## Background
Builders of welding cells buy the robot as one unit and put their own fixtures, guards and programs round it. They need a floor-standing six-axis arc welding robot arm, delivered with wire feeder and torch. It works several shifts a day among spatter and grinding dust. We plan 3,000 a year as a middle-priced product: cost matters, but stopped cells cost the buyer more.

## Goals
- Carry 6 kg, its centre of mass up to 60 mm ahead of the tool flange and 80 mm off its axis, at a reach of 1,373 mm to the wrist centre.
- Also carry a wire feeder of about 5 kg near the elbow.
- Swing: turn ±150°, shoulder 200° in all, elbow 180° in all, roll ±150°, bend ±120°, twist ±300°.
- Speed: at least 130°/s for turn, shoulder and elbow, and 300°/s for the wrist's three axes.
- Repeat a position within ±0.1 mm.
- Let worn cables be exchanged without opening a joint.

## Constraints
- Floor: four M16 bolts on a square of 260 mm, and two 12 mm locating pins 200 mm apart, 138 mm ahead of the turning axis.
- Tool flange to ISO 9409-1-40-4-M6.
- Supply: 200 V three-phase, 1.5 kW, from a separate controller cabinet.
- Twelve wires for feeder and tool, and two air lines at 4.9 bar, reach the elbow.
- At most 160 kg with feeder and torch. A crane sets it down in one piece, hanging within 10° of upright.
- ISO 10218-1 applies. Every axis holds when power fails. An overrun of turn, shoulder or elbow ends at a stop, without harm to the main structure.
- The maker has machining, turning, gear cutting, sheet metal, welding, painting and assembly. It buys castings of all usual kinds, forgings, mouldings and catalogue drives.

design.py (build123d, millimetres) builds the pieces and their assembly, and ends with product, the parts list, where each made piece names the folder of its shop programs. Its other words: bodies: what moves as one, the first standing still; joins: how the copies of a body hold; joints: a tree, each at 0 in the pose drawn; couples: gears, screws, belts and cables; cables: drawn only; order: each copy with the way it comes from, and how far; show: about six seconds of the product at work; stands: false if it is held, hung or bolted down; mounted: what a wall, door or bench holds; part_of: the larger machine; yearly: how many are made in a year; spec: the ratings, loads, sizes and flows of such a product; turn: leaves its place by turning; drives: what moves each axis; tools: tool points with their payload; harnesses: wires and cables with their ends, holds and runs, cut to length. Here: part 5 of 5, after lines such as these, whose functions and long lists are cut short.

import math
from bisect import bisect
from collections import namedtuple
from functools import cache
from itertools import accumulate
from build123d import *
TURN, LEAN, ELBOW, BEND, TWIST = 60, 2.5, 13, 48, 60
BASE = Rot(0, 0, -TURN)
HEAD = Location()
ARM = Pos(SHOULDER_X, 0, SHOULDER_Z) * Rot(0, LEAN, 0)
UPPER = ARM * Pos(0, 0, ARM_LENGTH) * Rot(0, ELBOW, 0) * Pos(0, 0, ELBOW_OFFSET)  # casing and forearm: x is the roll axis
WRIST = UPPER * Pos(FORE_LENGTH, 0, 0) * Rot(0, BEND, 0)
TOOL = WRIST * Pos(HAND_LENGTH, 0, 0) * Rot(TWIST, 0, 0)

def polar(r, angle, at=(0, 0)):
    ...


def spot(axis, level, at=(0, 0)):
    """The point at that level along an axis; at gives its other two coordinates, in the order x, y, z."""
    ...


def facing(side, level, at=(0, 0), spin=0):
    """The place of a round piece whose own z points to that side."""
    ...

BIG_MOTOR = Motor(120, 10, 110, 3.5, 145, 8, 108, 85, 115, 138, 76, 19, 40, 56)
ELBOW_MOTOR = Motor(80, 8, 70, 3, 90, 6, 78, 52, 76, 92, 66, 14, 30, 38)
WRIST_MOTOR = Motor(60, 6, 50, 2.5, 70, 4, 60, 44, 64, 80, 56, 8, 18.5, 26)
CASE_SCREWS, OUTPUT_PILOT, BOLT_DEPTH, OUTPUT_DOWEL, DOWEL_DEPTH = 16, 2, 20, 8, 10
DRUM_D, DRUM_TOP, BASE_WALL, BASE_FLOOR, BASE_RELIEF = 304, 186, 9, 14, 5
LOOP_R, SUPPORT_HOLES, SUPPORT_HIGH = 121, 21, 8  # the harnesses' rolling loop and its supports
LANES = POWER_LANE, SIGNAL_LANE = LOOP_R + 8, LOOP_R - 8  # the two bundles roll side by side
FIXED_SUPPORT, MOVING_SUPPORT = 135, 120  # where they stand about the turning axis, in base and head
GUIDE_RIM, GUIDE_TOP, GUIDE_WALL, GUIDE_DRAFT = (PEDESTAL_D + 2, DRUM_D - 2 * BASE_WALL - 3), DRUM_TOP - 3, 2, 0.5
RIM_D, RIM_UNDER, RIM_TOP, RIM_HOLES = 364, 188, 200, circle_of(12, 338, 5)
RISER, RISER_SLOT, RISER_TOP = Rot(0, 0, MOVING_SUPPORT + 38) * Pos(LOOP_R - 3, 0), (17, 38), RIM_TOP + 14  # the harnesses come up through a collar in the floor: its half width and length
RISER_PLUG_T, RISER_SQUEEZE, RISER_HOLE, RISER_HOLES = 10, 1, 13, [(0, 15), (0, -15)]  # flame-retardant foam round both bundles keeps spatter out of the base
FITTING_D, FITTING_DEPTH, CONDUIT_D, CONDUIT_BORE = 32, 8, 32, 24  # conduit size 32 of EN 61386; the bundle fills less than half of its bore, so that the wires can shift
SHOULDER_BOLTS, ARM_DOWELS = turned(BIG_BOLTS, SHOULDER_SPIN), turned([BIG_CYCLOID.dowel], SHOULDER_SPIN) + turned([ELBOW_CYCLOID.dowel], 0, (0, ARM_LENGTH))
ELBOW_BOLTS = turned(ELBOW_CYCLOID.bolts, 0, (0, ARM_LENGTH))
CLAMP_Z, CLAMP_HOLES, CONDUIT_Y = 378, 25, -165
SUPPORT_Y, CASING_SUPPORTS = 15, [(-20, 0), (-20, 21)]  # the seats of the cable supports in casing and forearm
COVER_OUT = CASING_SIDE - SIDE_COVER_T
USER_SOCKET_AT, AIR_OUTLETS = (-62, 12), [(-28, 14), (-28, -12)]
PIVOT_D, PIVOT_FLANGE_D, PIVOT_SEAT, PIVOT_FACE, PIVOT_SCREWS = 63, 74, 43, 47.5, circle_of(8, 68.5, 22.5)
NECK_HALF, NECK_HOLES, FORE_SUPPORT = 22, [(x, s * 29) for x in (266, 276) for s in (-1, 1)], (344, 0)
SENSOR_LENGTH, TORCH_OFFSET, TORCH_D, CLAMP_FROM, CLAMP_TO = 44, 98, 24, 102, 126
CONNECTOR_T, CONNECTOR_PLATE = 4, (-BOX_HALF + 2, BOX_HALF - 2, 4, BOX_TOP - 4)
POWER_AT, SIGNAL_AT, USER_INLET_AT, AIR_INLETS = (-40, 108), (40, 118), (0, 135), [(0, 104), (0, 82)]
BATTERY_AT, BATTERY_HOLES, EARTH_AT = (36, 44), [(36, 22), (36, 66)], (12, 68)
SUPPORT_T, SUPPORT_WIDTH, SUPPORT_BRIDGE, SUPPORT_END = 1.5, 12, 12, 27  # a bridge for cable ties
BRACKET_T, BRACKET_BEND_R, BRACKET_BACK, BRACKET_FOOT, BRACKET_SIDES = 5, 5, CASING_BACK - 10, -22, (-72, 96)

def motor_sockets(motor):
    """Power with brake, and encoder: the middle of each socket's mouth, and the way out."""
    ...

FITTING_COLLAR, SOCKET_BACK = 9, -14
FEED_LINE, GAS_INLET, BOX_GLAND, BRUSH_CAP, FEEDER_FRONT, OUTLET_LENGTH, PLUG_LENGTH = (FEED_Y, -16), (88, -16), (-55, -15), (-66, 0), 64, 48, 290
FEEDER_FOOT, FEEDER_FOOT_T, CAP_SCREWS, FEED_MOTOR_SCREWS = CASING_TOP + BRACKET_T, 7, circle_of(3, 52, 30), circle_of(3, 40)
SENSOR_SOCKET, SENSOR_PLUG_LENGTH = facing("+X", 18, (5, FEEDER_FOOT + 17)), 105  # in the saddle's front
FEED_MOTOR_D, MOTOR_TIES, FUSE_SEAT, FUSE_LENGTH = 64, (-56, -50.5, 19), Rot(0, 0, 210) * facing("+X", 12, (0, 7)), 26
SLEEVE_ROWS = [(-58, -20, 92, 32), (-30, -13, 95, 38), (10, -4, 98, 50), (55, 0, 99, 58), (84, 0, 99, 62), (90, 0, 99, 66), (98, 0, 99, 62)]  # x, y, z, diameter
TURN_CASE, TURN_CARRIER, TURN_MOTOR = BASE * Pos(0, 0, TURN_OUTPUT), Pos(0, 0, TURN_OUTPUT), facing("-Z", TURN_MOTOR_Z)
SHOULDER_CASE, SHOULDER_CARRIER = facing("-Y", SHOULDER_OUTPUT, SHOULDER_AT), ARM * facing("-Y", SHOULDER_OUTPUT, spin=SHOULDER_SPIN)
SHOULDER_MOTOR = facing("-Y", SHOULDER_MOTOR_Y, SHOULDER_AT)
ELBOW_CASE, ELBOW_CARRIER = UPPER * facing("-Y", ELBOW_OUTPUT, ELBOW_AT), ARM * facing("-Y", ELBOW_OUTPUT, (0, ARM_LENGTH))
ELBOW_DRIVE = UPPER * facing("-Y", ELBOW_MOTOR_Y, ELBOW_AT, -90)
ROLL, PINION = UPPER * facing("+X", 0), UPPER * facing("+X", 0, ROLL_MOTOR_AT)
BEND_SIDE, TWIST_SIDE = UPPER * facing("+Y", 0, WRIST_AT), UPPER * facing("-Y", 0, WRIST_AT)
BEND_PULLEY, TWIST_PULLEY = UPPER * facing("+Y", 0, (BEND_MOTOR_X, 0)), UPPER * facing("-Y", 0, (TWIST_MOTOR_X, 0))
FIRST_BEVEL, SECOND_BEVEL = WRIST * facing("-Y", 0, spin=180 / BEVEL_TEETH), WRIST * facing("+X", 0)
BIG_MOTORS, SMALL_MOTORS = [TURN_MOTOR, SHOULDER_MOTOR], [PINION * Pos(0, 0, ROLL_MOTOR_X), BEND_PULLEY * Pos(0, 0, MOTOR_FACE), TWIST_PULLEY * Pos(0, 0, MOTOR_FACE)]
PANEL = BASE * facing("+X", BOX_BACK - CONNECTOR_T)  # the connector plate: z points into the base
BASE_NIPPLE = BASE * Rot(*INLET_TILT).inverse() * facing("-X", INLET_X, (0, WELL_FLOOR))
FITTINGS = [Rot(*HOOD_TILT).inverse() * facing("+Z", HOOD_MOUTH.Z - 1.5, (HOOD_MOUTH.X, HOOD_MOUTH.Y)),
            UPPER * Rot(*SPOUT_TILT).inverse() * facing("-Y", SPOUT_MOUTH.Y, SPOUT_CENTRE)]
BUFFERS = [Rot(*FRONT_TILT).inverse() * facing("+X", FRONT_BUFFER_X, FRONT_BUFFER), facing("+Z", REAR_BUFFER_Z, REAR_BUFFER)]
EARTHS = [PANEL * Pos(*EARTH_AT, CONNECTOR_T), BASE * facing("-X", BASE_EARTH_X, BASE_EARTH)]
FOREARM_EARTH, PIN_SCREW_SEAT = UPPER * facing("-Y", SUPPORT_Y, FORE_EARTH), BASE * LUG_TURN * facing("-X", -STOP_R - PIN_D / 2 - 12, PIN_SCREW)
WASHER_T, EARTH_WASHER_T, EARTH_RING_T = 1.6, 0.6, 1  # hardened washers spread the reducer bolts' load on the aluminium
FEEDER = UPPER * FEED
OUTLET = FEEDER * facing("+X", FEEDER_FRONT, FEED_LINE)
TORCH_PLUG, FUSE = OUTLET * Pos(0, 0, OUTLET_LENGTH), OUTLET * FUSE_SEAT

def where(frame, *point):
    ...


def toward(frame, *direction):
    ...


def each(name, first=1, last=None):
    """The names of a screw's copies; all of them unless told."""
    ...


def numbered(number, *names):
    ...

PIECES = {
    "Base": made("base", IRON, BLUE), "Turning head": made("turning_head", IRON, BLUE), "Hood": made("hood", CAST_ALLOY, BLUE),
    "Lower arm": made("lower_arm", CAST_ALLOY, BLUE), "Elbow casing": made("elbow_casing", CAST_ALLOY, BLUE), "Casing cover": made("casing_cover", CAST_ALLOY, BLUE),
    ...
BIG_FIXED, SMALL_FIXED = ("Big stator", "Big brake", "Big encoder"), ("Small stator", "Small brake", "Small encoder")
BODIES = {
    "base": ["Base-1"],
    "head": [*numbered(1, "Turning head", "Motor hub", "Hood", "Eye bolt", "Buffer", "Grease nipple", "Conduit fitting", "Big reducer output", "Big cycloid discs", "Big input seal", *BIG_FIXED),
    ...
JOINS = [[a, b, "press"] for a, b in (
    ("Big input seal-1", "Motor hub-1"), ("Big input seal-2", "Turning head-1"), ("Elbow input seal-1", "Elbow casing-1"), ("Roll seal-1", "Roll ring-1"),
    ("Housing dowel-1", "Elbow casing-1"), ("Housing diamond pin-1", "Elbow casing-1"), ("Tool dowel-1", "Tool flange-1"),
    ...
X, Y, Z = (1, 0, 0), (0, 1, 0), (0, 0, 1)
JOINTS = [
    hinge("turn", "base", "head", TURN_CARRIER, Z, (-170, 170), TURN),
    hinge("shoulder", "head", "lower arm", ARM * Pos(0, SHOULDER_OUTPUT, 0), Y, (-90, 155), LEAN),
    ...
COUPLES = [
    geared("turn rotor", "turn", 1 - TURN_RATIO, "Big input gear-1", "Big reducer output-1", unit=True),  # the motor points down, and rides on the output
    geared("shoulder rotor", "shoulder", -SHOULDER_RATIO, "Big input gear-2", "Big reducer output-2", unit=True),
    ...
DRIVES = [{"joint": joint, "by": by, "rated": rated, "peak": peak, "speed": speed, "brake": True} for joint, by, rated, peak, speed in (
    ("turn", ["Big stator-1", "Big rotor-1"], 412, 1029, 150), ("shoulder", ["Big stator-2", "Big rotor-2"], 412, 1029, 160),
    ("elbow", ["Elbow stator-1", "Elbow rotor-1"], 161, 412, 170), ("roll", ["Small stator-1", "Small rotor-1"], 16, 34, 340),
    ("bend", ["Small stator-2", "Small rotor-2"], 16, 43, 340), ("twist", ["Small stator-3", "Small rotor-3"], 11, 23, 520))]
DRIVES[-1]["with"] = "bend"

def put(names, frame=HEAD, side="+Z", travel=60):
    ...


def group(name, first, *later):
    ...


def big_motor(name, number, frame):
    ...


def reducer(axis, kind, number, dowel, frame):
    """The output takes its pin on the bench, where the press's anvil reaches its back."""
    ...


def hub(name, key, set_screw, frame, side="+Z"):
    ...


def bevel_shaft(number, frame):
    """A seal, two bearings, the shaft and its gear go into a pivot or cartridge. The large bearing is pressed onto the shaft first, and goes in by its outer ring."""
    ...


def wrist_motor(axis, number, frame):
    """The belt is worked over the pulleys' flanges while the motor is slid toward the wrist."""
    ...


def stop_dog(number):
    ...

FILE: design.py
ORDER = [
    {"put": ["Base-1"]}, put(each("Anchor bolt", 1, 4), travel=200), put("Base nipple-1", BASE_NIPPLE), put("Stop pin-1", travel=120), put("Stop pin screw-1", PIN_SCREW_SEAT),
    put("Loop guide-1", travel=200), put(["Cable support-1", "Cable support-6"], travel=200), put([*each("Support screw", 1, 2), *each("Support screw", 11, 12), "Guide screw-1"], travel=200),
    reducer("turn", "Big", 1, 1, TURN_CARRIER), put("@turn reducer", travel=90), put(each("Case screw", 1, CASE_SCREWS), travel=80),
    put("Earth washer-2", EARTHS[1]), put("Earth screw-2", EARTHS[1]),
    group("head", "Turning head-1", *stop_dog(1), put("Hub dowel-1", side="-Z"), put("Motor hub-1", side="-Z"), put(each("Hub screw"), side="-Z"),
          put(["Cable support-2", "Cable support-7"], side="-Z"), put([*each("Support screw", 3, 4), *each("Support screw", 13)], side="-Z"),
          put(["Big input seal-1", "Grease plug-1"], travel=400), put("Big input seal-2", side="+Y", travel=200),
          put(["Eye bolt-1", "Eye bolt-2", "Grease nipple-1"], travel=150), put("Buffer-1", BUFFERS[0], travel=150), put("Buffer-2", travel=150)),
    put("@head"), put(each("Turn bolt"), travel=400), *[{"put": [half], "path": [[0, 0, 30], toward(RISER, -25, 0, 0), [0, 0, 350]]} for half in each("Riser plug", 1, 2)],
    big_motor("turn motor", 1, TURN_MOTOR), {"put": ["@turn motor"], "path": [[0, 0, 70], [-14, 6, 0], [0, 0, 350]]}, put(each("Big motor screw", 1, 4), travel=400),
    reducer("shoulder", "Big", 2, 2, SHOULDER_CARRIER), put("@shoulder reducer", side="-Y", travel=150), put(each("Case screw", CASE_SCREWS + 1), side="-Y", travel=150),
    put("Lower arm-1", side="-Y", travel=100), put(each("Shoulder washer", 1, len(SHOULDER_BOLTS)), side="-Y"), put([*each("Shoulder bolt"), "Grease nipple-2"], side="-Y", travel=120),
    big_motor("shoulder motor", 2, SHOULDER_MOTOR), put("@shoulder motor", side="+Y", travel=280), put(each("Big motor screw", 5), side="+Y", travel=240),

    group("casing", "Elbow casing-1", put("Elbow input seal-1", side="-Y"), put(each("Casing plug"), side="+Y", travel=130), reducer("elbow", "Elbow", 1, 3, ELBOW_CARRIER), put("@elbow reducer", side="-Y"),
          put(each("Elbow case screw"), side="-Y"), *stop_dog(2), *stop_dog(3), put(numbered(1, "Housing dowel", "Housing diamond pin"), UPPER, "+X"), put("Grease nipple-4", UPPER, "-X"),
          put(each("Cable support", 3, 4), side="-Y", travel=120), put(each("Support screw", 5, 8), side="-Y", travel=130)),
    put("@casing", side="+Y", travel=280), put(each("Elbow washer", 1, len(ELBOW_BOLTS)), side="-Y"), put([*each("Elbow bolt"), "Grease nipple-3"], side="-Y", travel=120),
    group("elbow motor", numbered(1, "Elbow stator", "Elbow rotor", "Elbow brake", "Elbow encoder"), put("Elbow input gear-1", ELBOW_DRIVE), put("Gear screw-3", ELBOW_DRIVE)),
    put("@elbow motor", side="+Y", travel=180), put(each("Elbow motor screw"), side="+Y", travel=130),
    group("roll motor", numbered(1, "Small rotor", *SMALL_FIXED), put("Roll input seal-1", PINION), put("Roll pinion-1", PINION), put("Pinion set screw-1", PINION, "+Y")),
    group("gear case", "Gear case-1", put("Gear case seal-1", ROLL)), group("roll shaft", "Roll shaft-1", put("Housing diamond pin-3", ROLL)),
    group("roll drive", "Roll housing-1", put(numbered(1, "Roll circular spline", "Roll flexspline", "Roll wave generator"), ROLL, "-Z"), put(each("Roll case screw"), ROLL, "-Z"),
          put("Roll wheel-1", ROLL, "-Z"), put("Wheel set screw-1", ROLL, "+Y", 90), put(["Roll bearing outer-1", "Roll bearing inner-1"], ROLL), put("Roll ring-1", ROLL),
          put(each("Ring screw"), ROLL), put("Roll seal-1", ROLL), put("@roll shaft", ROLL), put(each("Roll shaft screw"), ROLL),
          put("Grease screw-1", side="-Y"), put("Grease screw-2", ROLL), put("Grease plug-2", side="+Y"), put(numbered(2, "Housing dowel", "Housing diamond pin"), ROLL, "-Z"),
          put("@gear case", ROLL, "-Z"), put(each("Gear case screw"), ROLL, "-Z"), put("Cable liner-1", ROLL, "-Z", 80), put(each("Liner screw"), ROLL, "-Z"), put("@roll motor", ROLL, "-Z"),
          put(each("Roll motor screw"), ROLL, "-Z", 100)),
    put("@roll drive", ROLL, travel=150), put(each("Roll housing screw"), ROLL, travel=90),
    put("Forearm-1", ROLL), *[{"put": each("Forearm screw", first, first + 3), "path": [toward(ROLL, 0, 0, 20), [0, side, 0]]} for first, side in ((1, -60), (5, 60))],
    put("Cable support-5", side="-Y", travel=100), put([*each("Support screw", 9, 10), "Forearm earth washer-1"], side="-Y", travel=100), put("Forearm earth screw-1", side="-Y", travel=100),
    group("cartridge", "Bevel cartridge-1", *bevel_shaft(2, SECOND_BEVEL), *hub("Twist wave generator-1", 4, "Hub set screw-3", SECOND_BEVEL)),
    group("twist reducer", ["Twist flexspline-1", "Twist circular spline-1"], put("Flange dowel-1", SECOND_BEVEL)), group("tool flange", "Tool flange-1", put("Tool dowel-1", SECOND_BEVEL)),
    group("wrist", "Wrist body-1", put(numbered(1, "Flexspline dowel", "Flexspline diamond pin"), BEND_SIDE), put(numbered(1, "Tip bearing outer", "Tip bearing inner"), BEND_SIDE),
          put(numbered(1, "Pivot bearing outer", "Pivot bearing inner"), BEND_SIDE), put(numbered(2, "Pivot bearing outer", "Pivot bearing inner"), TWIST_SIDE),
          put("Bend seal-1", BEND_SIDE), put("Bend seal-2", TWIST_SIDE),
          put("@cartridge", SECOND_BEVEL, travel=80), put("@twist reducer", SECOND_BEVEL), put(each("Twist case screw"), SECOND_BEVEL),
          put("@tool flange", SECOND_BEVEL), put(each("Flange screw"), SECOND_BEVEL),
          put(["Grease screw-3", *each("Grease plug", 3, 4)], WRIST), put(each("Grease plug", 5), WRIST, "-Z")),
    group("bend pivot", "Bend pivot-1", put("Pivot shim-1", BEND_SIDE, "-Z")),
    put("@wrist", SECOND_BEVEL, travel=120), put("@bend pivot", BEND_SIDE), put(each("Pivot screw", 1, len(PIVOT_SCREWS)), BEND_SIDE),
    put(["Bend circular spline-1", "Bend flexspline-1"], BEND_SIDE), put(each("Flexspline screw"), BEND_SIDE),
    group("bend input", "Bend cap-1", put(numbered(3, "Small bearing outer", "Small bearing inner"), BEND_SIDE, "-Z"), put("Wrist seal-3", BEND_SIDE, "-Z"), put("Cap plug-1", BEND_SIDE),
          put("Bend shaft-1", BEND_SIDE, "-Z"), *hub("Bend wave generator-1", 5, "Hub set screw-4", BEND_SIDE, "-Z"), *hub("Pulley-1", 6, "Pulley set screw-3", BEND_SIDE)),
    put("@bend input", BEND_SIDE), put(each("Spline screw"), BEND_SIDE),
    group("twist pivot", "Twist pivot-1", *bevel_shaft(1, FIRST_BEVEL), *hub("Pulley-2", 3, "Pulley set screw-4", FIRST_BEVEL), put("Pivot shim-2", TWIST_SIDE, "-Z")),
    put("@twist pivot", TWIST_SIDE, travel=80), put(each("Pivot screw", len(PIVOT_SCREWS) + 1), TWIST_SIDE),
    *wrist_motor("Bend", 1, BEND_PULLEY), *wrist_motor("Twist", 2, TWIST_PULLEY),
    put("Conduit clamp-1", side="-Y"), group("hood", "Hood-1", put("Conduit fitting-1", FITTINGS[0])),
    group("casing cover", "Casing cover-1", put("Conduit flange-1", FITTINGS[1]), put(each("Spout screw"), FITTINGS[1]),
          put(["User socket-2", "Air fitting-3", "Air fitting-4"], side="-Y"), put(["Socket nut-2", *each("Fitting nut", 3, 4)], side="+Y")),
    group("battery", "Battery clip-1", put("Battery-1", PANEL, "+X")),
    group("panel", "Connector plate-1", put(["Panel socket-1", "Signal socket-1", "User socket-1", "Air fitting-1", "Air fitting-2"], PANEL, "-Z"), put(each("Socket screw"), PANEL, "-Z"),
          put([*each("Spacer", 1, 4), "Socket nut-1", *each("Fitting nut", 1, 2), "Earth washer-1"], PANEL), put("Earth screw-1", PANEL),
          put("@battery", PANEL), put("Battery board-1", PANEL), put(each("Board screw"), PANEL)),
    # Hood and cover are threaded onto the arm's harness and go on with it; they and the clamp's upper half are screwed down once it is plugged and tied.
    put("@hood", side="-Y", travel=90), put("@casing cover", side="-Y", travel=130),
    put("Conduit clamp-2", side="-Y"), put(each("Clamp screw"), side="-Y", travel=80), put(each("Hood screw"), side="-Y", travel=80), put(each("Casing cover screw"), side="-Y", travel=130),
    put("@panel", PANEL, "-Z"), put(each("Panel screw"), PANEL, "-Z"),
    group("harness cover", "Harness cover-1", put("Wear pad-1", side="+Y"), put(each("Pad screw"), side="-Y")),
    put("@harness cover", side="-Y"), put(each("Harness cover screw"), side="-Y"), put("Motor cover-1", side="+Y"), put(each("Motor cover screw"), side="+Y"),
    put("Belt cover-1", BEND_SIDE), put(each("Belt cover screw", 1, 12), BEND_SIDE), put("Belt cover-2", TWIST_SIDE), put(each("Belt cover screw", 13), TWIST_SIDE),
    put("Feeder bracket-1", UPPER, travel=120), put(each("Bracket screw"), UPPER), put("Feeder frame-1", UPPER, travel=80), put(each("Feeder screw"), UPPER, travel=180),
    put("Feeder motor-1", side="-Y", travel=250), put(each("Feed motor screw"), side="+Y", travel=100), put("Feeder cap-1", side="-Y"), put(each("Cap screw"), side="-Y"), put("Feeder outlet-1", OUTLET),
    put("Arc fuse-1", FUSE, travel=30), {"put": each("Motor tie", 1, len(MOTOR_TIES)), "in_place": "tied"},
    put("Torch plug-1", TORCH_PLUG), put("Sensor plug-1", UPPER, "+X"), group("crash sensor", "Crash sensor-1", put(each("Holder dowel", 1, 2), TOOL, "+X")),
    put("@crash sensor", TOOL, "+X"), put(each("Sensor screw"), TOOL, "+X", 80), put("Torch holder-1", TOOL, "+X"), put(each("Holder screw"), TOOL, "+X", 100),
    put("Torch-1", TOOL, "-X"), put("Pinch screw-1", TOOL, "+Y"), put(["Torch neck-1", "Nozzle-1"], TOOL, "+X"),
    {"put": ["Spatter sleeve-1"], "in_place": "wound"}, {"put": ["Sleeve tie-1"], "in_place": "tied"},
]

# ---------------------------------------------------------------- wiring
# The controller stands in a cabinet of its own, and its two cables end at the base's sockets.
#   Motor power: six servo amplifiers on 3 x 200 V, 1.5 kVA, behind two contactors that the emergency stops and the gate switch open.
#     U, V and W each, through Panel socket-1, whose six 40 A contacts take the phases of turn and shoulder.
#     The amplifiers limit the current to the reducers' peak torque. Rated and peak: turn and shoulder 7.5 and 15.3 A, elbow 2.8 and 7.1 A; the wrist's motors are rated 0.9 A, and at
#     0.356 Nm/A and an efficiency of 0.7 their limits are 1.8 A for the roll (33.6 Nm), 2.15 A for the bend (42.8 Nm) and 1.8 A for the twist (22.4 Nm).
#   Earth: one conductor from the socket's leading contact runs up the arm, 0.07 ohm to the forearm. Crimped splices branch it to each motor, which earths the link
#     that carries it, and to the earth screws of connector plate, base and forearm, each on a toothed washer and bare metal.
#   Brakes: 24 V, 2.5 A from the brake unit, one output an axis, cut by the same contactors; a pair each, through Panel socket-1.
#   Encoders: 5 V, 0.15 A each from the amplifiers, and a serial pair, in one screened cable an axis, through Signal socket-1.
#     Each screen's drain wire (FG) goes through every plug on a pin of its own, from the encoder's case to the amplifier's frame earth.
#   Encoder backup: 3.6 V, 0.6 mA from Battery-1 by way of Battery board-1, a pair an axis.
#   User lines: 14 wires of 3 A at most and two air hoses, from the base to the casing. The welding supply drives the feed motor (42 V, 2.4 A)
#     and the gas valve (24 V, 0.3 A) through them, and reads the feeder's encoder and, behind Arc fuse-1, the arc's voltage; the crash sensor goes to the stop circuit.
#     The encoder's and the sensor's six are three twisted pairs under a screen, whose drain wire has a contact of its own.
# The base's two harnesses are finished on the bench with the connector plate, and the arm's with hood, conduit and casing cover. They meet in plug pairs behind the hood.
AXES = {"turn": ("AWG14 PTFE", 7.5), "shoulder": ("AWG14 PTFE", 7.5), "elbow": ("AWG18 PTFE", 2.8), **{axis: ("AWG24 PTFE", 0.9) for axis in ("roll", "bend", "twist")}}
HEAD_AXES, ARM_AXES, WRIST_AXES = ("turn", "shoulder"), ("elbow", "roll", "bend", "twist"), ("bend", "twist")
PHASES, BRAKE_LEADS = (("U", "red"), ("V", "white"), ("W", "black")), (("BK+", "yellow"), ("BK-", "blue"))
M23_PINS, BLOCK_PINS = (1, 2, 6, 4, 5, 3), (1, 2, 3, 5, 6, 4)  # U, V, W, both brake leads and PE; 3 is the leading earth contact of the M23 5+PE insert
ENCODER_CORES = (("5V", "red", 0.15), ("0V", "black", 0.15), ("D+", "blue", 0.02), ("D-", "white", 0.02), ("FG", "green", 0))
BACKUP_LEADS, PAIR_CABLE_D = (("VBAT", "orange"), ("GND", "grey")), {2: 3.7, 3: 3.9}
USER_LINES = {1: ("FEED+", "AWG16 PTFE red", 2.4), 2: ("FEED-", "AWG16 PTFE black", 2.4), 3: ("USER3", "AWG16 PTFE grey", 3), 4: ("USER4", "AWG16 PTFE white", 3),
              5: ("VALVE+", "0.75 mm2 PTFE yellow", 0.3), 6: ("VALVE-", "0.75 mm2 PTFE blue", 0.3), 7: ("ARC", "AWG24 PTFE violet", 0.1), 8: ("USER8", "AWG24 PTFE grey", 0.1)}
USER_CORES = {9: ("FEED_FG", "green", 0), 10: ("FEED_A", "blue", 0.02), 11: ("FEED_0V", "black", 0.1), 12: ("FEED_B", "white", 0.02), 13: ("FEED_5V", "red", 0.1),
              14: ("CRASH1", "orange", 0.1), 15: ("CRASH2", "brown", 0.1)}  # the drain wire, then pair by pair


def placed(frame, at, direction, key="out", **more):
    return {"at": where(frame, *at), key: toward(frame, *Vector(direction).normalized()), **more}


def hold(frame, at, direction, **more):
    return placed(frame, at, direction, "along", **more)


def led(frame, *points):
    return [where(frame, *point) for point in points]


def curved(frame, *points):
    """Points every 15 mm along a smooth line through the given ones."""
    line = Edge.make_spline([Vector(point) for point in points])
    count = round(line.length / 15)
    return led(frame, *(line @ (k / count) for k in range(count + 1)))


def covered(cover, *via, **more):
    return {"via": list(via), "cover": cover, **more}


def contacts(copy, frame, names, columns, pitch):
    """The contacts on the back of a panel socket."""
    rows = math.ceil(len(names) / columns)
    pins = {str(name): where(frame, (k % columns - (columns - 1) / 2) * pitch, (k // columns - (rows - 1) / 2) * pitch, SOCKET_BACK) for k, name in enumerate(names)}
    return placed(frame, (0, 0, SOCKET_BACK), (0, 0, -1), on=copy, by="solder", pins=pins)


def motor_plug(axis, what, **more):
    """A motor's two plugs are of different families; keyed tells them from the like plugs of its neighbour."""
    frame, motor, copy, plugs, keyed = MOTOR_SOCKETS[axis]
    k = ("power", "encoder").index(what)
    return {f"{axis} {what}": placed(frame, *motor_sockets(motor)[k], on=copy, by=plugs[k], row=toward(frame, *Y), keyed=keyed, **more)}


def motor_plugs(axis, **more):
    return motor_plug(axis, "power", **more) | motor_plug(axis, "encoder", **more)


def pins(plug, axis, count):
    """An axis's pins on its motor's own plug, or its share of a plug that serves several."""
    axes = SHARED_PLUGS.get(plug.split()[0], (axis,))
    return [count * axes.index(axis) + k + 1 for k in range(count)]


def power_pins(plug, axis):
    """For the phases and the brake."""
    if plug == "power":
        heavy = pins("head", axis, 3) if axis in HEAD_AXES else [10 + pin for pin in pins("arm", axis, 5)]
        return heavy + [6 + pin for pin in pins("head", axis, 2)] if axis in HEAD_AXES else heavy
    return (M23_PINS if axis in HEAD_AXES else BLOCK_PINS)[:-1] if plug.startswith(axis) else pins(plug, axis, 5)


def motor_wires(axis, start, end):
    size, amps = AXES[axis]
    leads = [(net, f"{size} {colour}", amps) for net, colour in PHASES] + [(net, f"AWG26 PTFE {colour}", 0.4) for net, colour in BRAKE_LEADS]
    return [[f"{axis} {net}", f"{start}.{a}", f"{end}.{b}", wire, load] for (net, wire, load), a, b in zip(leads, power_pins(start, axis), power_pins(end, axis))]


def earth_wire(start, end, size):
    return ["PE", start, end, f"{size} green-yellow", 0]


def motor_earth(start, axis):
    return earth_wire(start, f"{axis} power.{(M23_PINS if axis in HEAD_AXES else BLOCK_PINS)[-1]}", AXES[axis][0])


def splice(body, frame, at, direction):
    return hold(frame, at, direction) | {"by": "splice", "body": body}


def encoder_pins(plug, axis):
    """For the cable's cores, and for the backup's pair, which comes from the battery board."""
    cores = len(ENCODER_CORES)
    both = pins(plug, axis, cores + len(BACKUP_LEADS))
    return (pins(plug, axis, cores), pins(plug, axis, len(BACKUP_LEADS))) if plug in ("signal", "backup") else (both[:cores], both[cores:])


def backup_wires(axis, start, end):
    return [[net, f"{start}.{a}", f"{end}.{b}", f"AWG26 PTFE {colour}", 0.001] for (net, colour), a, b in zip(BACKUP_LEADS, encoder_pins(start, axis)[1], encoder_pins(end, axis)[1])]


def encoder_cable(axis, start, end):
    return {"kind": "2x2x0.14 screened twisted-pair FEP robot cable with drain wire", "d": PAIR_CABLE_D[2], "from": start, "to": end,
            "cores": [[f"{axis} {net}", str(a), str(b), colour, amps] for (net, colour, amps), a, b in zip(ENCODER_CORES, encoder_pins(start, axis)[0], encoder_pins(end, axis)[0])]}


def user_wires(start, end, used=USER_LINES):
    return [[net, f"{start}.{pin}", f"{end}.{pin}", wire, amps] for pin, (net, wire, amps) in USER_LINES.items() if pin in used]


def user_cable(start, end, pairs=3):
    return {"kind": f"{pairs}x2x0.14 screened twisted-pair FEP robot cable with drain wire", "d": PAIR_CABLE_D[pairs], "from": start, "to": end,
            "cores": [[net, str(pin), str(pin), colour, amps] for pin, (net, colour, amps) in list(USER_CORES.items())[:1 + 2 * pairs]]}


def hoses(start, end):
    return [{"kind": "PU hose 6x4", "d": 6, "from": f"{start} {k}", "to": f"{end} {k}"} for k in (1, 2)]


def wrist_links(way, other, **more):
    return {f"wrist {what}": placed(UPPER, at, (way, 0, 0), by=plug, row=toward(UPPER, *Y), body="casing", mates=f"{other}.wrist {what}", **more) for what, plug, at in WRIST_LINKS}


def arm_links(way, harness=None):
    """The halves of the plug pairs and hose unions behind the hood: those of one of the base's harnesses, or all of the arm's."""
    return {name: placed(LINKS, (r, 0, z), (0, way, 0), by=plug, row=list(Z), body="head", mates=f"{'Arm' if harness else other}.{name}", **OPEN_HOOD)
            for name, (other, plug, r, z) in ARM_LINKS.items() if harness in (None, other)}


def round_axis(r, z, *angles):
    return [[*(round(v, 1) for v in polar(r, angle)), z] for angle in angles]


def loop_holds(lane, supports, hole):
    return {"base tie": hold(Rot(0, 0, FIXED_AT), (lane, 0, LOOP_LOW + SUPPORT_HIGH + SUPPORT_T), (0, -1, 0), tie=f"Cable support-{supports[0]}"),
            "head tie": hold(Rot(0, 0, MOVING_SUPPORT), (lane, 0, LOOP_HIGH), Y, tie=f"Cable support-{supports[1]}", after=each("Support screw")[-1]),
            "floor": hold(RISER, (*hole, RISER_TOP - RISER_PLUG_T / 2), Z, by="Riser plug-1", after="Riser plug-2"), "riser": hold(RISER, (*hole, RISER_TOP + 18), Z)}


def loop(lane, length):
    """Along the guide's floor, up in a U and back along the head; long enough for an overrun into the stop pin."""
    r, middle = (LOOP_HIGH - LOOP_LOW) / 2, (LOOP_HIGH + LOOP_LOW) / 2
    bend = [point for k in range(7) for u, z in [polar(r, 30 * k - 90, (0, middle))] for point in round_axis(lane, round(z, 1), LOOP_BEND - math.degrees(u / lane))]
    return covered("braid", "base tie", length, *round_axis(lane, LOOP_LOW + 6, 35), *bend, *round_axis(lane, LOOP_HIGH, 25, 50, 75, 100), "head tie")


LOOP_LOW, LOOP_HIGH, LOOP_BEND = BASE_FLOOR + GUIDE_WALL + 8, RIM_UNDER - SUPPORT_HIGH - SUPPORT_T - 8, -2
FIXED_AT, CONDUIT = FIXED_SUPPORT - TURN, f"conduit {CONDUIT_BORE}"
BIG_PLUGS, ELBOW_PLUGS, SMALL_PLUGS = ("M23 6", "M12 8"), ("Mini-Fit 2x3", "Nano-Fit 2x4"), ("Micro-Fit 2x3", "Nano-Fit 2x4")
MOTOR_SOCKETS = {"turn": (TURN_MOTOR, BIG_MOTOR, "Big encoder-1", BIG_PLUGS, "too short to reach the shoulder's motor"),
                 "shoulder": (SHOULDER_MOTOR, BIG_MOTOR, "Big encoder-2", BIG_PLUGS, "the only leads that reach this motor"),
                 "elbow": (ELBOW_DRIVE, ELBOW_MOTOR, "Elbow stator-1", ELBOW_PLUGS, "Nano-Fit key B"),
                 "roll": (SMALL_MOTORS[0], WRIST_MOTOR, "Small encoder-1", SMALL_PLUGS, "Nano-Fit key A"),
                 "bend": (SMALL_MOTORS[1], WRIST_MOTOR, "Small encoder-2", SMALL_PLUGS, "too short to reach the twist's motor"),
                 "twist": (SMALL_MOTORS[2], WRIST_MOTOR, "Small encoder-3", SMALL_PLUGS, "the only leads that reach this motor")}
SHARED_PLUGS = {"signal": tuple(AXES), "backup": tuple(AXES), "head": HEAD_AXES, "arm": ARM_AXES, "wrist": WRIST_AXES}
LINKS, ARM_EARTH, WRIST_EARTH = Rot(0, 0, 212), "arm power.22", "wrist power.12"
ARM_LINKS = {"arm power": ("Base power", "Mini-Fit 2x11", 126, 254), "air 1": ("Base power", "fitting", 110, 226), "air 2": ("Base power", "fitting", 98, 226),
             "arm encoder": ("Base signal", "DF11 2x14", 92, 262), "user": ("Base signal", "Mini-Fit 2x8", 108, 268)}
WRIST_LINKS = [("power", "Micro-Fit 2x6", (20, 12, 38)), ("encoder", "Nano-Fit 2x7", (20, 34, 35))]
OPEN_CASING = OPEN_HOOD = {"after": "@hood"}  # plugged while hood and casing cover still hang on the harness
USER_CONTACTS = range(1, 17)
# Both of the base's harnesses lie in a service loop behind the connector plate, which lifts off 150 mm.
BASE_POWER = {
    "name": "Base power",
    "after": "@shoulder motor",
    "ends": {
        "power": contacts("Panel socket-1", PANEL * facing("-Z", 0, POWER_AT), [*range(1, 31), "PE"], 4, 5.5),
        **{f"earth {k + 1}": placed(frame, (0, 0, EARTH_WASHER_T), way, on=f"Earth screw-{k + 1}", by="ring M5", row=toward(frame, *Z))
           for k, (frame, way) in enumerate(zip(EARTHS, ((0, 1, 0), (0, -1, 0))))},
        **{f"air in {k + 1}": placed(PANEL, (*at, -SOCKET_BACK), Z, on=f"Air fitting-{k + 1}", by="fitting") for k, at in enumerate(AIR_INLETS)},
        "base splice": splice("base", BASE, (-172, -52, 128), (-0.8, -0.4, 0.4)), "head splice": splice("head", RISER, (8, 26, RISER_TOP + 62), Z),
        **motor_plug("turn", "power", exit=[0, 0, -1]), **motor_plug("shoulder", "power"), **arm_links(-1, "Base power"),
    },
    "holds": {"box": hold(BASE, (-132, -36, 112), (-0.85, 0.35, 0.3)), **loop_holds(POWER_LANE, (1, 2), RISER_HOLES[0])},
    "runs": [
        *[[end, length, "box"] for end, length in (("power", 82), ("earth 1", 110), ("earth 2", 160), ("air in 1", 85), ("air in 2", 94), ("base splice", 45))],
        covered("ties", "box", 255, *led(BASE, (-104, -50, 90), (-108, -48, 50), (-126, -10, 28), (-122, 42, 28)), "base tie"),
        loop(POWER_LANE, 662),
        covered("ties", "head tie", 120, "floor"), ["floor", 23, "riser"], ["riser", 45, "head splice"],
        covered("sleeve", "riser", 110, "turn power"),
        covered("sleeve", "riser", 300, [-118, 44, 292], [-78, 80, 335], [-25, 86, 405], "shoulder power"),
        covered("sleeve", "riser", 115, *round_axis(124, 268, 182), "arm power"),
        *[["riser", 130, *round_axis(r + 6, 258, 180), *round_axis(r, 236, 196), f"air {k}"] for k, r in ((1, 110), (2, 98))],
    ],
    "wires": [
        *[earth_wire("base splice.1", end, "AWG14 PTFE") for end in ("power.PE", "earth 1.1", "earth 2.1", "head splice.1")],
        *[motor_earth("head splice.1", axis) for axis in HEAD_AXES], earth_wire("head splice.1", ARM_EARTH, "AWG16 PTFE"),
        *[wire for axis in AXES for wire in motor_wires(axis, "power", f"{axis} power" if axis in HEAD_AXES else "arm power")],
    ],
    "cables": hoses("air in", "air"),
}
BASE_SIGNAL = {
    "name": "Base signal",
    "after": "@shoulder motor",
    "ends": {
        "signal": contacts("Signal socket-1", PANEL * facing("-Z", 0, SIGNAL_AT), range(1, len(AXES) * len(ENCODER_CORES) + 1), 4, 5.5),
        "user in": contacts("User socket-1", PANEL * facing("-Z", 0, USER_INLET_AT), USER_CONTACTS, 4, 3.6),
        "backup": {"board": "Battery board-1", "ref": "J3"},
        **motor_plug("turn", "encoder", exit=[0, 0, -1]), **motor_plug("shoulder", "encoder"), **arm_links(-1, "Base signal"),
    },
    "holds": {"box": hold(BASE, (-130, 30, 132), (-0.8, 0.6, 0)), **loop_holds(SIGNAL_LANE, (6, 7), RISER_HOLES[1])},
    "runs": [
        *[[end, length, "box"] for end, length in (("signal", 85), ("user in", 90), ("backup", 150))],
        covered("ties", "box", 245, *led(BASE, (-112, -2, 126), (-111, -26, 90), (-112, -8, 50), (-108, 34, 34)), "base tie"),
        loop(SIGNAL_LANE, 638),
        covered("ties", "head tie", 86, "floor"), ["floor", 23, "riser"],
        covered("sleeve", "riser", 134, "turn encoder"),
        covered("sleeve", "riser", 320, [-92, 66, 295], [-66, 80, 350], [-20, 86, 435], "shoulder encoder"),
        *[covered("sleeve", "riser", 140, *round_axis(r, 276, 172), name) for name, r in (("arm encoder", 88), ("user", 100))],
    ],
    "wires": [*[wire for axis in AXES for wire in backup_wires(axis, "backup", f"{axis} encoder" if axis in HEAD_AXES else "arm encoder")], *user_wires("user in", "user")],
    "cables": [*[encoder_cable(axis, "signal", f"{axis} encoder" if axis in HEAD_AXES else "arm encoder") for axis in AXES], user_cable("user in", "user")],
}
# The user lines and hoses go straight from the spout to their sockets in the casing's cover; a service loop in the motors' leads lets the cover lift off 130 mm.
ARM_HARNESS = {
    "name": "Arm",
    "after": "@casing cover",
    "ends": {
        **arm_links(1),
        "user out": contacts("User socket-2", UPPER * facing("-Y", COVER_OUT, USER_SOCKET_AT), USER_CONTACTS, 4, 3.6),
        **{f"air out {k + 1}": placed(UPPER, spot("Y", COVER_OUT - SOCKET_BACK, at), Y, on=f"Air fitting-{k + 3}", by="fitting", **OPEN_CASING) for k, at in enumerate(AIR_OUTLETS)},
        "casing splice": splice("casing", UPPER, (-78, 6, 30), (-1, 0.4, 0.2)),
        **motor_plugs("elbow", **OPEN_CASING), **motor_plugs("roll", **OPEN_CASING), **wrist_links(1, "Wrist", **OPEN_CASING),
    },
    "holds": {
        "head fork": hold(HEAD, (-18, -106, 248), (0.85, -0.5, -0.12)),
        "hood": hold(FITTINGS[0], (0, 0, 4), Z, by="Conduit fitting-1"),
        "clamp": hold(ARM, (0, CONDUIT_Y, CLAMP_Z), Z, by="Conduit clamp-1", after="Conduit clamp-2"),
        "spout": hold(FITTINGS[1], (0, 0, 4), (0, 0, -1), by="Conduit flange-1"),
        "wrist fork": hold(UPPER, (78, -52, -4), (0.15, 0.97, 0.2)),
        "casing tie": hold(UPPER, spot("Y", 0.5, CASING_SUPPORTS[1]), (-1, 0, 0), tie="Cable support-4", **OPEN_CASING),
        "casing": hold(UPPER, spot("Y", 0.5, CASING_SUPPORTS[1]) - Vector(22, 0, 0), (-1, 0, 0)),
    },
    "runs": [
        *[[name, length, "head fork"] for name, length in zip(ARM_LINKS, (92, 98, 92, 86, 86))],
        covered("ties", "head fork", 100, [20, -128, 240], "hood"),
        covered(CONDUIT, "hood", 567, [83, -166, 356], [100, -172, 414], [128, -172, 486], [150, -164, 600], [160, -164, 720], "clamp"),
        covered(CONDUIT, "clamp", 395, *led(ARM, (-18, -176, 440), (-48, -204, 510), (-34, -216, 580), (20, -204, 636), (72, -162, 666)), "spout"),
        covered("ties", "spout", 55, "wrist fork"),
        covered("ties", "wrist fork", 205, *led(UPPER, (88, -18, 8), (92, 20, 12), (68, 42, 12), (40, 22, 14), (18, 2, 20)), "casing tie"),
        ["casing tie", 22, "casing"], ["casing", 41, "casing splice"],
        covered("ties", "wrist fork", 195, *led(UPPER, (64, -24, 14), (10, -24, 32), (-46, -26, 28)), "user out"),
        *[["wrist fork", 158, *led(UPPER, (58, -22, z / 2), (0, -22, z / 2 + 4)), f"air out {k + 1}"] for k, (_, z) in enumerate(AIR_OUTLETS)],
        *[covered("sleeve", "casing", length, *led(UPPER, (-74, 0, 2), (-58, 6, -32), (-18, 10, -42)), f"elbow {what}") for what, length in (("power", 160), ("encoder", 168))],
        *[covered("sleeve", "casing", length, *led(UPPER, (-76, -8, 4), (-62, -10, -26), (-20, -6, -38)), f"roll {what}") for what, length in (("power", 150), ("encoder", 148))],
        *[covered("sleeve", "wrist fork", 102 + y, *led(UPPER, (78, y - 24, 24), (58, y - 2, z)), f"wrist {what}") for what, _, (_, y, z) in WRIST_LINKS],
    ],
    "wires": [
        earth_wire(ARM_EARTH, "casing splice.1", "AWG16 PTFE"), earth_wire("casing splice.1", WRIST_EARTH, "AWG18 PTFE"), *[motor_earth("casing splice.1", axis) for axis in ("elbow", "roll")],
        *[wire for axis in ARM_AXES for to in ["wrist" if axis in WRIST_AXES else axis] for wire in motor_wires(axis, "arm power", f"{to} power") + backup_wires(axis, "arm encoder", f"{to} encoder")],
        *user_wires("user", "user out"),
    ],
    "cables": [*[encoder_cable(axis, "arm encoder", f"{'wrist' if axis in WRIST_AXES else axis} encoder") for axis in ARM_AXES], user_cable("user", "user out"), *hoses("air", "air out")],
}
WRIST_HARNESS = {  # loose fine wires, which share the roll's twist; the motors' housings go on once their contacts are through the liner
    "name": "Wrist",
    "after": each("Pivot screw")[-1],
    "ends": {**wrist_links(-1, "Arm"), **{end: plug for axis in WRIST_AXES for end, plug in motor_plugs(axis, exit=toward(UPPER, -1, 0, 0), fitted_in_place=True).items()},
             "forearm splice": splice("forearm", UPPER, (346, -36, 20), (-0.7, -0.6, 0.3)),
             "earth": placed(FOREARM_EARTH, (0, 0, EARTH_WASHER_T), (1, 0.35, 0), on="Forearm earth screw-1", by="ring M4", row=toward(FOREARM_EARTH, *Z))},
    "holds": {"roll tie": hold(UPPER, spot("Y", 0, CASING_SUPPORTS[0]), X, tie="Cable support-3"), "forearm tie": hold(UPPER, spot("Y", -1.5, FORE_SUPPORT), X, tie="Cable support-5")},
    "runs": [
        *[covered("sleeve", f"wrist {what}", 170, *led(UPPER, (-20, y / 2 + 2, 36), (-56, 10, 32), (-76, 6, 17), (-60, 1, 0)), "roll tie") for what, _, (_, y, _) in WRIST_LINKS],
        ["roll tie", 372, *led(UPPER, (100, 0, 0), (200, 0, 0)), "forearm tie"],
        ["forearm tie", 56, *led(UPPER, (364, -14, 8)), "forearm splice"], ["forearm tie", 55, *led(UPPER, (362, -2, 12)), "earth"],
        *[covered("sleeve", "forearm tie", 80, *led(UPPER, (364, -18, z), (372, -42, z)), f"bend {what}") for what, z in (("power", 8), ("encoder", -8))],
        *[covered("sleeve", "forearm tie", 245, *led(UPPER, (364, -18, 0), (378, -53, 0), (426, -53, 0), (446, -28, 0), (447, 20, 0), (460, 42, z)), f"twist {what}")
          for what, z in (("power", -6), ("encoder", 6))],
    ],
    "wires": [*[earth_wire(end, "forearm splice.1", "AWG18 PTFE") for end in (WRIST_EARTH, "earth.1")],
              *[wire for axis in WRIST_AXES for wire in (motor_earth("forearm splice.1", axis), *motor_wires(axis, "wrist power", f"{axis} power"), *backup_wires(axis, "wrist encoder", f"{axis} encoder"))]],
    "cables": [encoder_cable(axis, "wrist encoder", f"{axis} encoder") for axis in WRIST_AXES],
}
BATTERY_LEADS = {
    "name": "Battery leads",
    "after": "Board screw-1",
    "ends": {"pack": placed(PANEL, (BATTERY_AT[0] - 26, BATTERY_AT[1] + 8, CONNECTOR_T + 11), (-1, 0, 0), on="Battery-1", by="lead"), "board": {"board": "Battery board-1", "ref": "J1"}},
    "runs": [["pack", 55, *led(PANEL, (2, 54, 28), (-8, 56, 36)), "board"]],
    "wires": [["PACK", "pack.1", "board.1", "AWG24 red", 0.001], ["GND", "pack.2", "board.2", "AWG24 black", 0.001]],
}
FEEDER_LEADS = {
    "name": "Feeder leads",
    "ends": {"socket": placed(UPPER, spot("Y", COVER_OUT - 10, USER_SOCKET_AT), (0, -1, 0), on="User socket-2", by="push-pull 16", exit=toward(UPPER, *Z), amps=3, mm2=1.5),
             "box": placed(FEEDER, spot("X", -134, BOX_GLAND), (-1, 0, 0), on="Feeder frame-1", by="lead"),
             "arc": placed(FUSE, (0, 0, FUSE_LENGTH), Z, on="Arc fuse-1", by="lead")},
    "holds": {"fork": hold(UPPER, (-56, -98, 62), (0.1, 0, 1))},
    "runs": [covered("sleeve", "socket", 46, "fork"),
             covered("sleeve", "fork", 380, *curved(UPPER, (-80, -96, 84), (-140, -88, 92), (-215, -80, 92), (-275, -76, 70), (-255, -66, 56), (-200, -57, 72)), "box"),
             covered("sleeve", "fork", 198, *curved(UPPER, (-30, -92, 84), (10, -72, 96), (48, -40, 104), (58, -10, 113)), "arc", dressed=True)],
    "wires": [*user_wires("socket", "box", (1, 2, 5, 6)), ["ARC", "socket.7", "arc.1", *USER_LINES[7][1:]]],
    "cables": [user_cable("socket", "box")],
}
MOTOR_LEADS = {
    "name": "Feed motor leads",
    "ends": {"motor": placed(FEEDER, (0, -92, -31), (0, 0, -1), on="Feeder motor-1", by="lead"), "box": placed(FEEDER, (-62, -76, 22), (0, -1, 0), on="Feeder frame-1", by="lead")},
    "runs": [covered("sleeve", "motor", 180, *curved(FEEDER, (-12, -94, -46), (-55, -96, -40), (-94, -98, -10), (-86, -96, 20)), "box")],
    "wires": user_wires("motor", "box", (1, 2)),
    "cables": [user_cable("motor", "box", pairs=2)],
}
SENSOR_LEADS = {  # the crash sensor's pair comes out of the torch cable at its plug
    "name": "Sensor leads",
    "ends": {"plug": placed(TORCH_PLUG, (0, -22, 118), (0, -0.2, 1), on="Torch plug-1", by="lead"),
             "box": placed(UPPER * SENSOR_SOCKET, (0, 0, SENSOR_PLUG_LENGTH), Z, on="Feeder frame-1", drawn="Sensor plug-1", by="M8 3")},
    "runs": [covered("bonded", "plug", 359, *curved(UPPER, (240, 48, 178), (295, 45, 158), (315, 42, 130), (285, 40, 112), (222, 38, 112), (202, 32, 84), (186, 22, 68), (150, 8, 78)), "box", dressed=True)],
    "wires": [["CRASH1", "plug.1", "box.1", "AWG20 600 V red", 0.1], ["CRASH2", "plug.2", "box.2", "AWG20 600 V black", 0.1]],
}
CRASH_LEAD = {  # and enters it at the torch's handle
    "name": "Crash sensor lead",
    "ends": {"sensor": placed(TOOL, (SENSOR_LENGTH, 25, 4), X, on="Crash sensor-1", by="lead"), "torch": placed(TOOL, (96, 19, TORCH_OFFSET), (0.6, 0.8, 0), on="Torch-1", by="lead")},
    "runs": [covered("sleeve", "sensor", 132, *led(TOOL, (62, 25, 12), (95, 24, 50), (112, 25, 78), (106, 27, 95)), "torch")],
    "wires": [["CRASH1", "sensor.1", "torch.1", "AWG24 red", 0.1], ["CRASH2", "sensor.2", "torch.2", "AWG24 black", 0.1]],
}
BLAST_HOSE = {  # air that blows the nozzle clean, from the upper outlet to the torch cable
    "name": "Blast hose",
    "ends": {"outlet": placed(UPPER, spot("Y", COVER_OUT + SOCKET_BACK, AIR_OUTLETS[0]), (0, -1, 0), on="Air fitting-3", by="fitting"),
             "plug": placed(TORCH_PLUG, (0, -27, 72), (0, -1, 0), on="Torch plug-1", by="fitting")},
    "holds": {"edge": hold(UPPER, (60, BRACKET_SIDES[0] - 3.5, FEEDER_FOOT), (0.9, 0.1, 0.4), tie="Feeder bracket-1")},
    "runs": [["outlet", 140, *led(UPPER, (-18, -112, 12), (12, -104, 16), (36, -84, 40)), "edge", 250, *led(UPPER, (105, -40, 88), (160, 0, 88), (192, 36, 110)), "plug"]],
    "cables": [{"kind": "PU hose 6x4 black", "d": 6, "from": "outlet", "to": "plug"}],
}
HARNESSES = [BASE_POWER, BASE_SIGNAL, ARM_HARNESS, WRIST_HARNESS, BATTERY_LEADS, FEEDER_LEADS, MOTOR_LEADS, SENSOR_LEADS, CRASH_LEAD, BLAST_HOSE]


def passing(body, frame, *points):
    return [[body, point] for point in led(frame, *points)]


def leaving(body, frame, at, direction):
    return [body, where(frame, *at), toward(frame, *direction)]

# The welding supply's bought leads: the torch cable (current, gas, the wire's liner and the crash sensor's pair in one jacket), the sleeved bundle that brings wire and current
# to the feeder, and the gas hose. They hang free, and the cell's program keeps them from winding up; they are drawn as they hang at rest, without cores or slack
CABLES = [
    {"d": 26, "finish": "#5a4f3a leather", "through": [
        leaving("casing", TORCH_PLUG, (0, 0, PLUG_LENGTH), Z), *passing("forearm", UPPER, (455, 38, 251), (505, 2, 238), (537, -31, 198), (562, -60, 143), (600, -84, 76)),
        leaving("tool", TOOL, SLEEVE_ROWS[0][:3], (1, 0.25, 0.1)), leaving("tool", TOOL, (5, 0, TORCH_OFFSET), X)]},
    {"d": 36, "finish": "#2b2a28 leather", "through": [
        leaving("casing", FEEDER, spot("X", -66, FEED_LINE), (-1, 0, 0)), *passing("casing", HEAD, (40, 62, 1230), (-90, 75, 1080)),
        *passing("base", HEAD, (-322, 60, 887), (-421, 40, 812), (-555, 10, 746), (-629, -20, 670), (-611, -40, 550), (-536, -70, 304), (-429, -100, 115), (-316, -160, 20))]},
    {"d": 8, "finish": "#d9a91a rubber", "through": [
        leaving("casing", FEEDER, spot("X", -60, GAS_INLET), (-1, 0, 0)), *passing("casing", HEAD, (50, 100, 1240), (-70, 105, 1100)),
        *passing("base", HEAD, (-268, 45, 925), (-394, 10, 850), (-568, -30, 760), (-625, -62, 609), (-545, -104, 311), (-516, -130, 105), (-560, -175, 6))]},
]

product = {
    "name": "Six-axis arc welding robot", "yearly": 3000, "pieces": PIECES, "bodies": BODIES, "joins": JOINS, "joints": JOINTS, "couples": COUPLES, "drives": DRIVES,
    "tools": [{"on": "Tool flange-1", "at": where(TOOL, 0, 0, 0), "payload_kg": 6}],
    "order": ORDER, "harnesses": HARNESSES, "cables": CABLES,
    "stands": False, "mounted": ["Base-1"], "part_of": "welding cell",
    "show": [{"move": {"turn": -55, "shoulder": 12, "elbow": -6, "roll": 25, "bend": -8, "twist": -40}, "seconds": 1.3},
             {"move": {"turn": -45, "shoulder": 34, "elbow": -14, "roll": 30, "bend": -14, "twist": -55}, "seconds": 0.9},
             {"move": {"turn": -10, "shoulder": 34, "elbow": -14, "roll": -30, "bend": -14, "twist": 30}, "seconds": 2, "steady": True},
             {"move": {"turn": 30, "shoulder": -25, "elbow": -20, "roll": -45, "bend": -30, "twist": 20}, "seconds": 1.1},
             {"move": {"turn": -145, "shoulder": -20, "elbow": 15, "roll": 0, "bend": 10, "twist": 0}, "seconds": 1.6},
             {"move": {"turn": 0, "shoulder": 0, "elbow": 0, "roll": 0, "bend": 0, "twist": 0}, "seconds": 1.3}],
    # 130 kg for the robot, and an estimated 8.6 kg for feeder, bracket, sensor and torch.
    "spec": {"grams": 138600, "volts": 200, "watts": 1500, "mates": [["Tool flange-1", "PCD 40"], ["Base-1", "holes 260"]],
             "flows": [{"of": "air", "bar": 4.9, "bore": 3, "in": where(PANEL, *inlet, -10), "out": where(UPPER, *spot("Y", COVER_OUT - 10, outlet))} for inlet, outlet in zip(AIR_INLETS, AIR_OUTLETS)]},
}
